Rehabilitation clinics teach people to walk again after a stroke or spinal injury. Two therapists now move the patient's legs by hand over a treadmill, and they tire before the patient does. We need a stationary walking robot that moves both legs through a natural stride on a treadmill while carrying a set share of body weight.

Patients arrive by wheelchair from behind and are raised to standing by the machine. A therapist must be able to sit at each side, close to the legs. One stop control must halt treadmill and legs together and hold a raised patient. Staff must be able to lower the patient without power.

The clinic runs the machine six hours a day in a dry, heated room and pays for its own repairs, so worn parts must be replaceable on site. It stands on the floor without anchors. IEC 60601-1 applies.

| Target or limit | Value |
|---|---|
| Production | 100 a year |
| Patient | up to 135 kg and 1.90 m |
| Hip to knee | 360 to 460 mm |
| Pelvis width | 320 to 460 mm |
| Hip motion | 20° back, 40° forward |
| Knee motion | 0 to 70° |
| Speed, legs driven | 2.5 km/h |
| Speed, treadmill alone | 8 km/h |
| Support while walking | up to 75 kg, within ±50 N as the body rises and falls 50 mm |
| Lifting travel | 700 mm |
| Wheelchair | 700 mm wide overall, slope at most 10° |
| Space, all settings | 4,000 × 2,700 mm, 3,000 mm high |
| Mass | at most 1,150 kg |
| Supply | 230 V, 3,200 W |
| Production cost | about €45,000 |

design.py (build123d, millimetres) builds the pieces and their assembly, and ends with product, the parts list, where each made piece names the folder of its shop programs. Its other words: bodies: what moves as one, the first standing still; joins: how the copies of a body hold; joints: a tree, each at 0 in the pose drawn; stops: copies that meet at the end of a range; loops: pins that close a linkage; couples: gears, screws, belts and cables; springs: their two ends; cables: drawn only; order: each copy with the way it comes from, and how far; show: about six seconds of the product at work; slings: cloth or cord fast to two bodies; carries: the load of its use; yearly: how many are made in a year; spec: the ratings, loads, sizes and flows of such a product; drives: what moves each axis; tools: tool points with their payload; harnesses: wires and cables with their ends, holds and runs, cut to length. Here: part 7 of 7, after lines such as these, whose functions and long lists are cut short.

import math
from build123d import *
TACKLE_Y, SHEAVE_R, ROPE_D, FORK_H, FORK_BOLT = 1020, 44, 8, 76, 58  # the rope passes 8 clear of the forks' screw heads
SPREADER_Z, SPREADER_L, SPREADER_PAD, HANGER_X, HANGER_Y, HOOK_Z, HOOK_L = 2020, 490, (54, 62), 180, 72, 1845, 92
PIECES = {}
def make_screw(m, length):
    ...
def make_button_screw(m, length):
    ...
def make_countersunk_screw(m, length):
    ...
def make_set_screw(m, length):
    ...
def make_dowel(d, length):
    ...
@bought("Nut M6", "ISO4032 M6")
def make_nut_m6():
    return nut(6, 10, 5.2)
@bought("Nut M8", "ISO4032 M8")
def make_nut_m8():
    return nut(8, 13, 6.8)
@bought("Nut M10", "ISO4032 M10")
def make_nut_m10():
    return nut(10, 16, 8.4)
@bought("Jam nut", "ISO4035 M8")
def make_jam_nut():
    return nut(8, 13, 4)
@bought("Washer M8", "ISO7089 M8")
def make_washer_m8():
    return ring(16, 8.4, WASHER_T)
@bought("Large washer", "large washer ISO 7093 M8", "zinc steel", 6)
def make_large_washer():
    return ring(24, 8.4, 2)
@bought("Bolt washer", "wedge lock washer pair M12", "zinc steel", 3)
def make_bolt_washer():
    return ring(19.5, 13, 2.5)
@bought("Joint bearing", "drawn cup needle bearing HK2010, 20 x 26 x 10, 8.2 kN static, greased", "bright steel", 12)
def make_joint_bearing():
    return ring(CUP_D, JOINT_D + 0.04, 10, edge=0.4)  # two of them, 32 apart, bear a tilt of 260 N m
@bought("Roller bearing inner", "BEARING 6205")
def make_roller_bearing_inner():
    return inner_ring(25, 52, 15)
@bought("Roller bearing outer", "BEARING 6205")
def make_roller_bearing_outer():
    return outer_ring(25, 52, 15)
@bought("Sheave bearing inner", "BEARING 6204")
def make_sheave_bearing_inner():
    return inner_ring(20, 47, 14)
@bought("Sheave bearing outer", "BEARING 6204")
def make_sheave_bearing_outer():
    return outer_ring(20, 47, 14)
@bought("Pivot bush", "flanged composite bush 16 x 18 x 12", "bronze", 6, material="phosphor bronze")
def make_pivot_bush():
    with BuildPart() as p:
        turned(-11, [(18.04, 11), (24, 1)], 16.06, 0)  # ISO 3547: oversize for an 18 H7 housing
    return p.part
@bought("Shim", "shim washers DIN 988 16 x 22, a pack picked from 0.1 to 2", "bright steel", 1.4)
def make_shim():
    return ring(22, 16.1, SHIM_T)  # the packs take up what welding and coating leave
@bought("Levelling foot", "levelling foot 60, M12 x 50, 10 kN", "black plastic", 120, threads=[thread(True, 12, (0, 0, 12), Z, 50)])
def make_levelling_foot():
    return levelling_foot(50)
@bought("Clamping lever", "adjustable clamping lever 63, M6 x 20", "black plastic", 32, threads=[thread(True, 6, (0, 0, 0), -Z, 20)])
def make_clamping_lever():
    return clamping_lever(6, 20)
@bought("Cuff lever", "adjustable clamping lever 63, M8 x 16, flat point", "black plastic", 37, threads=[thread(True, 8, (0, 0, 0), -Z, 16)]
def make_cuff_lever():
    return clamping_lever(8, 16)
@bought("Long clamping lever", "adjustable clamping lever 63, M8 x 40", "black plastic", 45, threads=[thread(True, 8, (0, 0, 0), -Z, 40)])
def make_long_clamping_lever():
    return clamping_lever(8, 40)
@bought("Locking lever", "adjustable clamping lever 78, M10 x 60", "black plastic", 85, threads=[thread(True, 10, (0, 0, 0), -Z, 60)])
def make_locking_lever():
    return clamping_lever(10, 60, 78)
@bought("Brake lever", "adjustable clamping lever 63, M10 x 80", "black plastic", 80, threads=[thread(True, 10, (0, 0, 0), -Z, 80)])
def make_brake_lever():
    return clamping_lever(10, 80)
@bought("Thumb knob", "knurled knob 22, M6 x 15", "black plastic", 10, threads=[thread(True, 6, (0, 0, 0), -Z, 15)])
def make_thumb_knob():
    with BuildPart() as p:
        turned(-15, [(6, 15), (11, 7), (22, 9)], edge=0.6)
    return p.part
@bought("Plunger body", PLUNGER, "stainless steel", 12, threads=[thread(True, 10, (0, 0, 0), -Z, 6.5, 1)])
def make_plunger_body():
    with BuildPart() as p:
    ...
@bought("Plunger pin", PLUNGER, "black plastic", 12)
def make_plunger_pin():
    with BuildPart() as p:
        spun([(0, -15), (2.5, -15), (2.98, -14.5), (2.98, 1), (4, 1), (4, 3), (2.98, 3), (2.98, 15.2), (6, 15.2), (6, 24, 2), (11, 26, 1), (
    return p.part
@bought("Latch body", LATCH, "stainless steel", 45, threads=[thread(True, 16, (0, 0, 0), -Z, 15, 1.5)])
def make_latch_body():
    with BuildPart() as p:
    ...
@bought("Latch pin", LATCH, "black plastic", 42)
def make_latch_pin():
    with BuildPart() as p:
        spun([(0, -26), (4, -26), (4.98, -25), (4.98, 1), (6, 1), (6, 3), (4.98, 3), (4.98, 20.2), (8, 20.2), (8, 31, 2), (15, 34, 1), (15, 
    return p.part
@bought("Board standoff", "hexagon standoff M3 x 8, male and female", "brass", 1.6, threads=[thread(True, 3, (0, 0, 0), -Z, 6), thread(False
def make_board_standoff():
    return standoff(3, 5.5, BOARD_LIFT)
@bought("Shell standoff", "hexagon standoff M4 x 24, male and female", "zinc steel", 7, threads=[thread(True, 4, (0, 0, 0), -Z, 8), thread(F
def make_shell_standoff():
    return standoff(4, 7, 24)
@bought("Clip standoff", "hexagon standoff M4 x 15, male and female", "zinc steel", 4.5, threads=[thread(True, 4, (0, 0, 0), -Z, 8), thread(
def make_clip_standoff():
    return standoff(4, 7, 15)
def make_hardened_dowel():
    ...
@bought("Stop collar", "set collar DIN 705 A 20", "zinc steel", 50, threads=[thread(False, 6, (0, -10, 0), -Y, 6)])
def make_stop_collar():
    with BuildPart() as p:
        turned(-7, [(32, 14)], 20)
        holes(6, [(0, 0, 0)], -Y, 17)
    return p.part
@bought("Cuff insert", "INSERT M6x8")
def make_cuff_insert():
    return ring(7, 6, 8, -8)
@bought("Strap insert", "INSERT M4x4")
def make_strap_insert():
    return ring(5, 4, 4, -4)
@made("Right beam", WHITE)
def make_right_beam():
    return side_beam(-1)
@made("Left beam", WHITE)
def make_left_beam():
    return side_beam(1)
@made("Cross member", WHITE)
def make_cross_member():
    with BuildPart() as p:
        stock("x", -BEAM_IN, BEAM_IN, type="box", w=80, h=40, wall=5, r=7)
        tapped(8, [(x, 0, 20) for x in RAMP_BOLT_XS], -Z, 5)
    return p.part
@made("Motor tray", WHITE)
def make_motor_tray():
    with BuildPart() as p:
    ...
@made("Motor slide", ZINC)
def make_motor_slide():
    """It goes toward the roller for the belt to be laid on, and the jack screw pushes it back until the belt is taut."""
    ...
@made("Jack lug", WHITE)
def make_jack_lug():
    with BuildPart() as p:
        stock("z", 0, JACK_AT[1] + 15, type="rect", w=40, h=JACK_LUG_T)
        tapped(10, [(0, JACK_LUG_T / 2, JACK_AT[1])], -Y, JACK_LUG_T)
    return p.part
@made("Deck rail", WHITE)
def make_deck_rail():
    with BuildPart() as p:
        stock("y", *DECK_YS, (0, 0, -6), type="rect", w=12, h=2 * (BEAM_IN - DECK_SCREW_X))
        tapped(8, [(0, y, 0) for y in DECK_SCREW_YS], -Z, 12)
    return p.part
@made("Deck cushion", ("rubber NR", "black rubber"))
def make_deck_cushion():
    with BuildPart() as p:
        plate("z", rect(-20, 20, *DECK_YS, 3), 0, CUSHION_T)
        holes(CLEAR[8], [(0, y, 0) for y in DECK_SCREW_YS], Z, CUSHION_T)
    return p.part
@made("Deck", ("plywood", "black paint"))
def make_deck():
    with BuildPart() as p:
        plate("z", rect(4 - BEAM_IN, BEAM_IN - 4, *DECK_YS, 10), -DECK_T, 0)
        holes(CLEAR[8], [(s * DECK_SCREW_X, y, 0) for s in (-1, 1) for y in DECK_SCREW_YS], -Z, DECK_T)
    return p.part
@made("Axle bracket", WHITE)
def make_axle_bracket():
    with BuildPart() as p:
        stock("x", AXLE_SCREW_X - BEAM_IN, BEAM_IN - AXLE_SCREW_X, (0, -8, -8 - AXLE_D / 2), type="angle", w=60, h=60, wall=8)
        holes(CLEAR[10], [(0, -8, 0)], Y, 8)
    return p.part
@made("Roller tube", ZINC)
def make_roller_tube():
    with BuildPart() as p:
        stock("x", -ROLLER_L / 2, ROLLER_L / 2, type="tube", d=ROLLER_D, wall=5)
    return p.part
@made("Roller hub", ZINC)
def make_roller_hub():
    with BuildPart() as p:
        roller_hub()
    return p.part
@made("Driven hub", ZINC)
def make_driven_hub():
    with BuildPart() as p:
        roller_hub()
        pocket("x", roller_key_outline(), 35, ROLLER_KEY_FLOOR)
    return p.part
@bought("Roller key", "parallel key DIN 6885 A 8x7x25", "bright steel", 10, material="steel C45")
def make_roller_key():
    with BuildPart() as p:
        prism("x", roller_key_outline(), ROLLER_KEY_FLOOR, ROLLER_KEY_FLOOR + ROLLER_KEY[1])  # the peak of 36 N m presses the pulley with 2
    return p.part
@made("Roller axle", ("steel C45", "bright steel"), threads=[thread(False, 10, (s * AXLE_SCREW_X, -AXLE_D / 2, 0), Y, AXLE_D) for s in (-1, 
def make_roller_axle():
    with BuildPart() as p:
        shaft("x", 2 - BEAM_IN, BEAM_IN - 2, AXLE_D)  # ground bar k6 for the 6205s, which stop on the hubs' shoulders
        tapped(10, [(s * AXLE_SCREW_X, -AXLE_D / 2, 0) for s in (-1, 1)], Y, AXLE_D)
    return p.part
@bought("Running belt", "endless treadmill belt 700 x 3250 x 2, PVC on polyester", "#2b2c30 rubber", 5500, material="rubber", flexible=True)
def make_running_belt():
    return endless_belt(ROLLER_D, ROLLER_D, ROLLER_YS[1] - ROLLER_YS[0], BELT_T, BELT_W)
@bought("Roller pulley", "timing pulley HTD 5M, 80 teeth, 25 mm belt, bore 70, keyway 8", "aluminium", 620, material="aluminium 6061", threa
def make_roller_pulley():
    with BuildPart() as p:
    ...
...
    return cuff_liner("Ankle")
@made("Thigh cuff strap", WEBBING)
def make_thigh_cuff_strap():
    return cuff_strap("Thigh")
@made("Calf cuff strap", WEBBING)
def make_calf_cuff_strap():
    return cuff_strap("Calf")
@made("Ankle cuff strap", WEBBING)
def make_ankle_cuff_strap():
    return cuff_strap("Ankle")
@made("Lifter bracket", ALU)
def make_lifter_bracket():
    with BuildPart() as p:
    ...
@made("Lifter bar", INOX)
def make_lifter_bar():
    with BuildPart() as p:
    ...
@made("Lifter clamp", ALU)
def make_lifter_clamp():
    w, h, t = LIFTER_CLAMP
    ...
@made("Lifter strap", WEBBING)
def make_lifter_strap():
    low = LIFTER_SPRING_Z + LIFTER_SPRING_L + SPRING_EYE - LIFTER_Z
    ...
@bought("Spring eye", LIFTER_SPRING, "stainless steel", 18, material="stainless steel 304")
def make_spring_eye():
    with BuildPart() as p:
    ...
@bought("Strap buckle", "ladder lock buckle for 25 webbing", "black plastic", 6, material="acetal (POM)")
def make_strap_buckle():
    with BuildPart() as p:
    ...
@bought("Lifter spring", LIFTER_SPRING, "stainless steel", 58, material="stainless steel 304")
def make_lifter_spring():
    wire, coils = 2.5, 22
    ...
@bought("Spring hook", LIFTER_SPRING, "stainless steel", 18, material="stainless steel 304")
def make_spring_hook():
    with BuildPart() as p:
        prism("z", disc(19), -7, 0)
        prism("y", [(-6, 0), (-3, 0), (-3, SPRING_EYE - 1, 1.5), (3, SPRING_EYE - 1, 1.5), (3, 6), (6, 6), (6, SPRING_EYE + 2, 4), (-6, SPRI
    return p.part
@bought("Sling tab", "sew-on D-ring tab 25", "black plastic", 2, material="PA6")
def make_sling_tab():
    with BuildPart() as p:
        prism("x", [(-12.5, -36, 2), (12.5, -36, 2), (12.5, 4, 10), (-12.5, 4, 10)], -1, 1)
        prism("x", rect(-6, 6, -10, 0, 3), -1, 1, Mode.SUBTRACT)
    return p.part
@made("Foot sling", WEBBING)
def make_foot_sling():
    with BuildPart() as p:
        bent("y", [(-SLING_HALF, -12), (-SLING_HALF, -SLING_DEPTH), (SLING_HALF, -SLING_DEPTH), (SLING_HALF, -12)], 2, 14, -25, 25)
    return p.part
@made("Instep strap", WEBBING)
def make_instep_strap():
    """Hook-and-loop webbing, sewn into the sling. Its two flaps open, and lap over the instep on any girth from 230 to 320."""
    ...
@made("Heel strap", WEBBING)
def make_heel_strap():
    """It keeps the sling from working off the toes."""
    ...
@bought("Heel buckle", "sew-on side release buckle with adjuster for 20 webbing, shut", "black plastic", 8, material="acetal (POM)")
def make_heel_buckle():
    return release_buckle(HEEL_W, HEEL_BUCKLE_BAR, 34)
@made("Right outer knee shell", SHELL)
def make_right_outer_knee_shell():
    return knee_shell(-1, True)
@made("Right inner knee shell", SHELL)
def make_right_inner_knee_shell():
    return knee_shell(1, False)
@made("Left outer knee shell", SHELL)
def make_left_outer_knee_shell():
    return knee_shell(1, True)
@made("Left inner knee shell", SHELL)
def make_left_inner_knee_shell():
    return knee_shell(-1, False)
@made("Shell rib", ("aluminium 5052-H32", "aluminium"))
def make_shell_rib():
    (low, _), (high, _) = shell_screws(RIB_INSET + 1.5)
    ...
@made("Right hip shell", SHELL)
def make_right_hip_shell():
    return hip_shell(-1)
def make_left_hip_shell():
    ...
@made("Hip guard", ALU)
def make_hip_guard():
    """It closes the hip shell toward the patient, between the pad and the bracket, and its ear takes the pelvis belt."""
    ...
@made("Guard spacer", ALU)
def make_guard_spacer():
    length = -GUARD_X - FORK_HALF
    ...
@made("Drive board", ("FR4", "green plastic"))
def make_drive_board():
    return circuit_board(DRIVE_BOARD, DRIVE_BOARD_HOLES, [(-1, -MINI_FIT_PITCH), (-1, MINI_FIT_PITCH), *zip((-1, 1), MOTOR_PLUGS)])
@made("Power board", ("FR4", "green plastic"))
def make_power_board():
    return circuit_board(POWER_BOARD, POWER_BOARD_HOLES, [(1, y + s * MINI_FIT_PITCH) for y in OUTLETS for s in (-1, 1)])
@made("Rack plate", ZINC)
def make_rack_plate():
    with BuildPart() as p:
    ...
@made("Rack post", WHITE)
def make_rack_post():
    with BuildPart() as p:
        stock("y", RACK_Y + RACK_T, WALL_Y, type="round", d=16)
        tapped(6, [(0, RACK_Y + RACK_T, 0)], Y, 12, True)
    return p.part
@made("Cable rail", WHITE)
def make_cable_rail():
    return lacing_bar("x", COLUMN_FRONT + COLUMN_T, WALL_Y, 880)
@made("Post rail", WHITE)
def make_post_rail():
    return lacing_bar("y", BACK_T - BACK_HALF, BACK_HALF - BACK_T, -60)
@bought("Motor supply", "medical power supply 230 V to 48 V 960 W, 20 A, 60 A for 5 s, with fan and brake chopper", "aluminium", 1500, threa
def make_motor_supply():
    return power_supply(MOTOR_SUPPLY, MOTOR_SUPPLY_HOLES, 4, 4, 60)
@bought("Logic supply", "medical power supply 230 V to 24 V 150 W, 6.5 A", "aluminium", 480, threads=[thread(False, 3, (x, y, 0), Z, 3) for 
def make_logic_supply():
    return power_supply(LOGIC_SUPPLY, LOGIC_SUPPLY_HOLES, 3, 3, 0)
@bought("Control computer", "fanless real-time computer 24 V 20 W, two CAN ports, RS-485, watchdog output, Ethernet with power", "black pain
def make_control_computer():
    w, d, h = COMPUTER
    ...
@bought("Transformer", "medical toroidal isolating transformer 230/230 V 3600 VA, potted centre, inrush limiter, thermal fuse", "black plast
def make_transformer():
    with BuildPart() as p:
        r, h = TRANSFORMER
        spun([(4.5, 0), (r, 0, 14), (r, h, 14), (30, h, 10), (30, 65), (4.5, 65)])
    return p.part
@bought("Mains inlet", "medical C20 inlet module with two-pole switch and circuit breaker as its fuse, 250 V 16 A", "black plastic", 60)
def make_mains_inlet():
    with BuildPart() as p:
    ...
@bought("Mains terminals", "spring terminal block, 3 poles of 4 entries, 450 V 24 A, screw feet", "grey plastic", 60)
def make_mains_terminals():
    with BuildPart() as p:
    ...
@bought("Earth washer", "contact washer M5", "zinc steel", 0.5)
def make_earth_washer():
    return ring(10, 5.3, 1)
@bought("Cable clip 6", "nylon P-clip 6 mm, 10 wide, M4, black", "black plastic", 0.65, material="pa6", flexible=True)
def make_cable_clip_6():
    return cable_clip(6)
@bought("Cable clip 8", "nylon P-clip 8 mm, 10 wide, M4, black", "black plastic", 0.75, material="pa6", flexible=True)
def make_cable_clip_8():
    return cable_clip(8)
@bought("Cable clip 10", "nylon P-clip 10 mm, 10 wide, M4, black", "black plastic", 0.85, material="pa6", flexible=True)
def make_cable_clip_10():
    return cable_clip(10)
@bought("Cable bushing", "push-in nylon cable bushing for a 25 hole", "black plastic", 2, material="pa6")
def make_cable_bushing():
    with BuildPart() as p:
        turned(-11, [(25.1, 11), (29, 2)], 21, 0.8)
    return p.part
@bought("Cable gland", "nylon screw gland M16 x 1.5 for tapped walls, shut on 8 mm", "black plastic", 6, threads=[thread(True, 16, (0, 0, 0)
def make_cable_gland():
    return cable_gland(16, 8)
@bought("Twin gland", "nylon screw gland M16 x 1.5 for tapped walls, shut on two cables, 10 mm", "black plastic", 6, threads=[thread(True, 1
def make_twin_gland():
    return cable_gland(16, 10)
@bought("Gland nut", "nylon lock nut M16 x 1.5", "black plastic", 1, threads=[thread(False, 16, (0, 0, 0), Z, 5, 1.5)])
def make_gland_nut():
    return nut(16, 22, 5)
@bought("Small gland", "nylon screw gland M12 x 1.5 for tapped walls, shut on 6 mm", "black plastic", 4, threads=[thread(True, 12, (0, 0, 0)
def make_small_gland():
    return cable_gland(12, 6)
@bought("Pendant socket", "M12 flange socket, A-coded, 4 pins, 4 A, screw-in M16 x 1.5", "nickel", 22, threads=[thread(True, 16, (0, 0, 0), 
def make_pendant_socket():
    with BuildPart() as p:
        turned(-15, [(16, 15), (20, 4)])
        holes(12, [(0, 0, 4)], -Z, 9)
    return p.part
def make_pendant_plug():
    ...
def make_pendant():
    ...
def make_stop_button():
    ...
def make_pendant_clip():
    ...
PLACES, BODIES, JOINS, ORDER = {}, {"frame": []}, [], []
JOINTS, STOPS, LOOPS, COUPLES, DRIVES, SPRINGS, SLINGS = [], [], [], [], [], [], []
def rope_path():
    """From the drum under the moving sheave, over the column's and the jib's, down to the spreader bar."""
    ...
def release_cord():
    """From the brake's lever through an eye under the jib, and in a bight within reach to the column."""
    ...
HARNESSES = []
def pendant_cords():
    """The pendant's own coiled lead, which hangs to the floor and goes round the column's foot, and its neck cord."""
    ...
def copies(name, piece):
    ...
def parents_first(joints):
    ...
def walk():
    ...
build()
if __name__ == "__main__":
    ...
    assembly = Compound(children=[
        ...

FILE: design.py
        *copies("Handrail", make_handrail()),  # Handrail
        *copies("Rail plug", make_rail_plug()),  # Rail plug
        *copies("Rail knob", make_rail_knob()),  # Rail knob
        *copies("Left hip shell", make_left_hip_shell()),  # Left hip shell
        *copies("Pelvis tab", make_pelvis_tab()),  # Pelvis tab
        *copies("Pelvis belt", make_pelvis_belt()),  # Pelvis belt
        *copies("Pendant clip", make_pendant_clip()),  # Pendant clip
        *copies("Pendant", make_pendant()),  # Pendant
        *copies("Stop button", make_stop_button()),  # Stop button
        *copies("Pendant plug", make_pendant_plug()),  # Pendant plug
        *copies("Hood skirt", make_hood_skirt()),  # Hood skirt
        *copies("Hood top", make_hood_top()),  # Hood top
        *copies("Hood cheek", make_hood_cheek()),  # Hood cheek
        *copies("Hood wing", make_hood_wing()),  # Hood wing
        *copies("Hood slope", make_hood_slope()),  # Hood slope
        *copies("Seat board", make_seat_board()),  # Seat board
        *copies("Seat foam", make_seat_foam()),  # Seat foam
        *copies("Seat cover", make_seat_cover()),  # Seat cover
        *copies("Seat bracket", make_seat_bracket()),  # Seat bracket
        *copies("Board screw", make_board_screw()),  # Board screw
        *copies("Ball knob", make_ball_knob()),  # Ball knob
        *copies("Ramp plate", make_ramp_plate()),  # Ramp plate
        *copies("Ramp rib", make_ramp_rib()),  # Ramp rib
        *copies("Ramp head", make_ramp_head()),  # Ramp head
        *copies("Ramp cheek", make_ramp_cheek()),  # Ramp cheek
        *copies("Ramp mat", make_ramp_mat()),  # Ramp mat
        *copies("Button screw M3x10", make_button_screw(3, 10)),  # Button screw M3x10
        *copies("Button screw M3x12", make_button_screw(3, 12)),  # Button screw M3x12
        *copies("Button screw M4x8", make_button_screw(4, 8)),  # Button screw M4x8
        *copies("Button screw M4x10", make_button_screw(4, 10)),  # Button screw M4x10
        *copies("Button screw M4x12", make_button_screw(4, 12)),  # Button screw M4x12
        *copies("Button screw M5x8", make_button_screw(5, 8)),  # Button screw M5x8
        *copies("Button screw M5x10", make_button_screw(5, 10)),  # Button screw M5x10
        *copies("Button screw M6x10", make_button_screw(6, 10)),  # Button screw M6x10
        *copies("Button screw M6x12", make_button_screw(6, 12)),  # Button screw M6x12
        *copies("Button screw M6x20", make_button_screw(6, 20)),  # Button screw M6x20
        *copies("Button screw M6x25", make_button_screw(6, 25)),  # Button screw M6x25
        *copies("Button screw M6x30", make_button_screw(6, 30)),  # Button screw M6x30
        *copies("Button screw M8x16", make_button_screw(8, 16)),  # Button screw M8x16
        *copies("Button screw M8x20", make_button_screw(8, 20)),  # Button screw M8x20
        *copies("Button screw M8x25", make_button_screw(8, 25)),  # Button screw M8x25
        *copies("Button screw M8x30", make_button_screw(8, 30)),  # Button screw M8x30
        *copies("Countersunk screw M4x6", make_countersunk_screw(4, 6)),  # Countersunk screw M4x6
        *copies("Countersunk screw M8x30", make_countersunk_screw(8, 30)),  # Countersunk screw M8x30
        *copies("Dowel 6x20", make_dowel(6, 20)),  # Dowel 6x20
        *copies("Dowel 8x20", make_dowel(8, 20)),  # Dowel 8x20
        *copies("Dowel 8x40", make_hardened_dowel()),  # Dowel 8x40
        *copies("Dowel 8x80", make_dowel(8, 80)),  # Dowel 8x80
        *copies("Dowel 10x28", make_dowel(10, 28)),  # Dowel 10x28
        *copies("Dowel 10x60", make_dowel(10, 60)),  # Dowel 10x60
        *copies("Dowel 12x16", make_dowel(12, 16)),  # Dowel 12x16
        *copies("Dowel 16x30", make_dowel(16, 30)),  # Dowel 16x30
        *copies("Screw M3x5", make_screw(3, 5)),  # Screw M3x5
        *copies("Screw M3x6", make_screw(3, 6)),  # Screw M3x6
        *copies("Screw M3x8", make_screw(3, 8)),  # Screw M3x8
        *copies("Screw M3x10", make_screw(3, 10)),  # Screw M3x10
        *copies("Screw M3x30", make_screw(3, 30)),  # Screw M3x30
        *copies("Screw M4x6", make_screw(4, 6)),  # Screw M4x6
        *copies("Screw M4x10", make_screw(4, 10)),  # Screw M4x10
        *copies("Screw M4x12", make_screw(4, 12)),  # Screw M4x12
        *copies("Screw M5x10", make_screw(5, 10)),  # Screw M5x10
        *copies("Screw M5x12", make_screw(5, 12)),  # Screw M5x12
        *copies("Screw M5x16", make_screw(5, 16)),  # Screw M5x16
        *copies("Screw M5x25", make_screw(5, 25)),  # Screw M5x25
        *copies("Screw M5x45", make_screw(5, 45)),  # Screw M5x45
        *copies("Screw M6x12", make_screw(6, 12)),  # Screw M6x12
        *copies("Screw M6x20", make_screw(6, 20)),  # Screw M6x20
        *copies("Screw M6x40", make_screw(6, 40)),  # Screw M6x40
        *copies("Screw M8x16", make_screw(8, 16)),  # Screw M8x16
        *copies("Screw M8x20", make_screw(8, 20)),  # Screw M8x20
        *copies("Screw M8x25", make_screw(8, 25)),  # Screw M8x25
        *copies("Screw M8x30", make_screw(8, 30)),  # Screw M8x30
        *copies("Screw M8x40", make_screw(8, 40)),  # Screw M8x40
        *copies("Screw M8x80", make_screw(8, 80)),  # Screw M8x80
        *copies("Screw M10x20", make_screw(10, 20)),  # Screw M10x20
        *copies("Screw M10x25", make_screw(10, 25)),  # Screw M10x25
        *copies("Screw M10x30", make_screw(10, 30)),  # Screw M10x30
        *copies("Screw M10x35", make_screw(10, 35)),  # Screw M10x35
        *copies("Screw M10x50", make_screw(10, 50)),  # Screw M10x50
        *copies("Screw M12x30", make_screw(12, 30)),  # Screw M12x30
        *copies("Set screw M3x4", make_set_screw(3, 4)),  # Set screw M3x4
        *copies("Set screw M4x6", make_set_screw(4, 6)),  # Set screw M4x6
        *copies("Set screw M5x8", make_set_screw(5, 8)),  # Set screw M5x8
        *copies("Set screw M5x10", make_set_screw(5, 10)),  # Set screw M5x10
        *copies("Set screw M6x8", make_set_screw(6, 8)),  # Set screw M6x8
        *copies("Set screw M6x10", make_set_screw(6, 10)),  # Set screw M6x10
        *copies("Set screw M6x12", make_set_screw(6, 12)),  # Set screw M6x12
        *copies("Set screw M10x25", make_set_screw(10, 25)),  # Set screw M10x25
    ])

product = {
    "name": "Treadmill gait robot",
    "yearly": 100,
    "pieces": PIECES,
    "bodies": BODIES,
    "joins": JOINS,
    "joints": parents_first(JOINTS),
    "stops": STOPS,
    "loops": LOOPS,
    "couples": COUPLES,
    "drives": DRIVES,
    "springs": SPRINGS,
    "slings": SLINGS,
    "tools": [{"on": "Spreader bar-1", "at": [0, 0, SPREADER_Z], "payload_kg": 135}],
    # Rails: 230 V 16 A from the inlet's breaker through the 3600 VA isolating transformer to the inverter (8.7 A) and both supplies (5.4 A).
    #   48 V 20 A, 60 A in peaks, from the motor supply through the DC relays K1 and K2 in series and a 12 A time-lag fuse each to four drive boards; walking takes 16 A at most.
    #   24 V 6.5 A from the logic supply through a 3.5 A fuse to the computer, the boards' logic and the winch's brake, 2.7 A together. The stop circuit has its own 24 V 0.3 A converter on the 48 V.
    # Each leg's drive board, fed by its trunk: hip motor J2, hip force J3, knee motor J4, knee force J5, the two dual potentiometers J6 and J7.
    #   A bridge gives 6 A without end, which the winch takes; a leg's motor takes 3.2 A, and 18 A in peaks.
    # Springs board: preload motor J2, unloading motor J4, its force sensor J5, spring length J6, pulley travel J7.
    # Winch board: winch motor J4, load pin J5, its two limit switches J6, top of the lift J7. The winch's spring brake has its own pair from J9 of the power board, behind K5 and K6 in series.
    #   The computer closes them only while the motor holds the load. Their coils hang on K3 and K4, so every stop sets the brake, whatever the motor generates; the release cord lifts it by hand.
    #   The preload holds by its worm; the legs have stop pins and no brakes.
    # Treadmill motor: the inverter, commanded over RS-485 and held to 1000 W while the legs are driven. The screen takes its power over Ethernet from the computer.
    # Stop: each of the pendant's two contacts feeds a pilot relay (K3, K4), and the computer's watchdog opens the return of both coils.
    #   The DC relays K1 and K2 and the inverter's two torque-off inputs hang on contacts of K3 and K4, so belt and legs stop together on the button, the watchdog or the loss of either supply.
    #   K3 and K4 also precharge the rail before K1 and K2 close. The computer reads the voltage behind each of these, and doesn't start over a welded contact.
    "cables": [*({"d": ROPE_D, "finish": "#e9d9d4 fabric", "through": part} for part in (rope_path()[:-1], rope_path()[-2:] + rope_eye())), release_cord(), *pendant_cords()],
    "harnesses": HARNESSES,
    "order": ORDER,
    "show": walk(),
    "carries": [{"on": ["Deck-1"], "newtons": 1350}],
    "spec": {"grams": 1000000, "volts": 230, "watts": 3200},
}
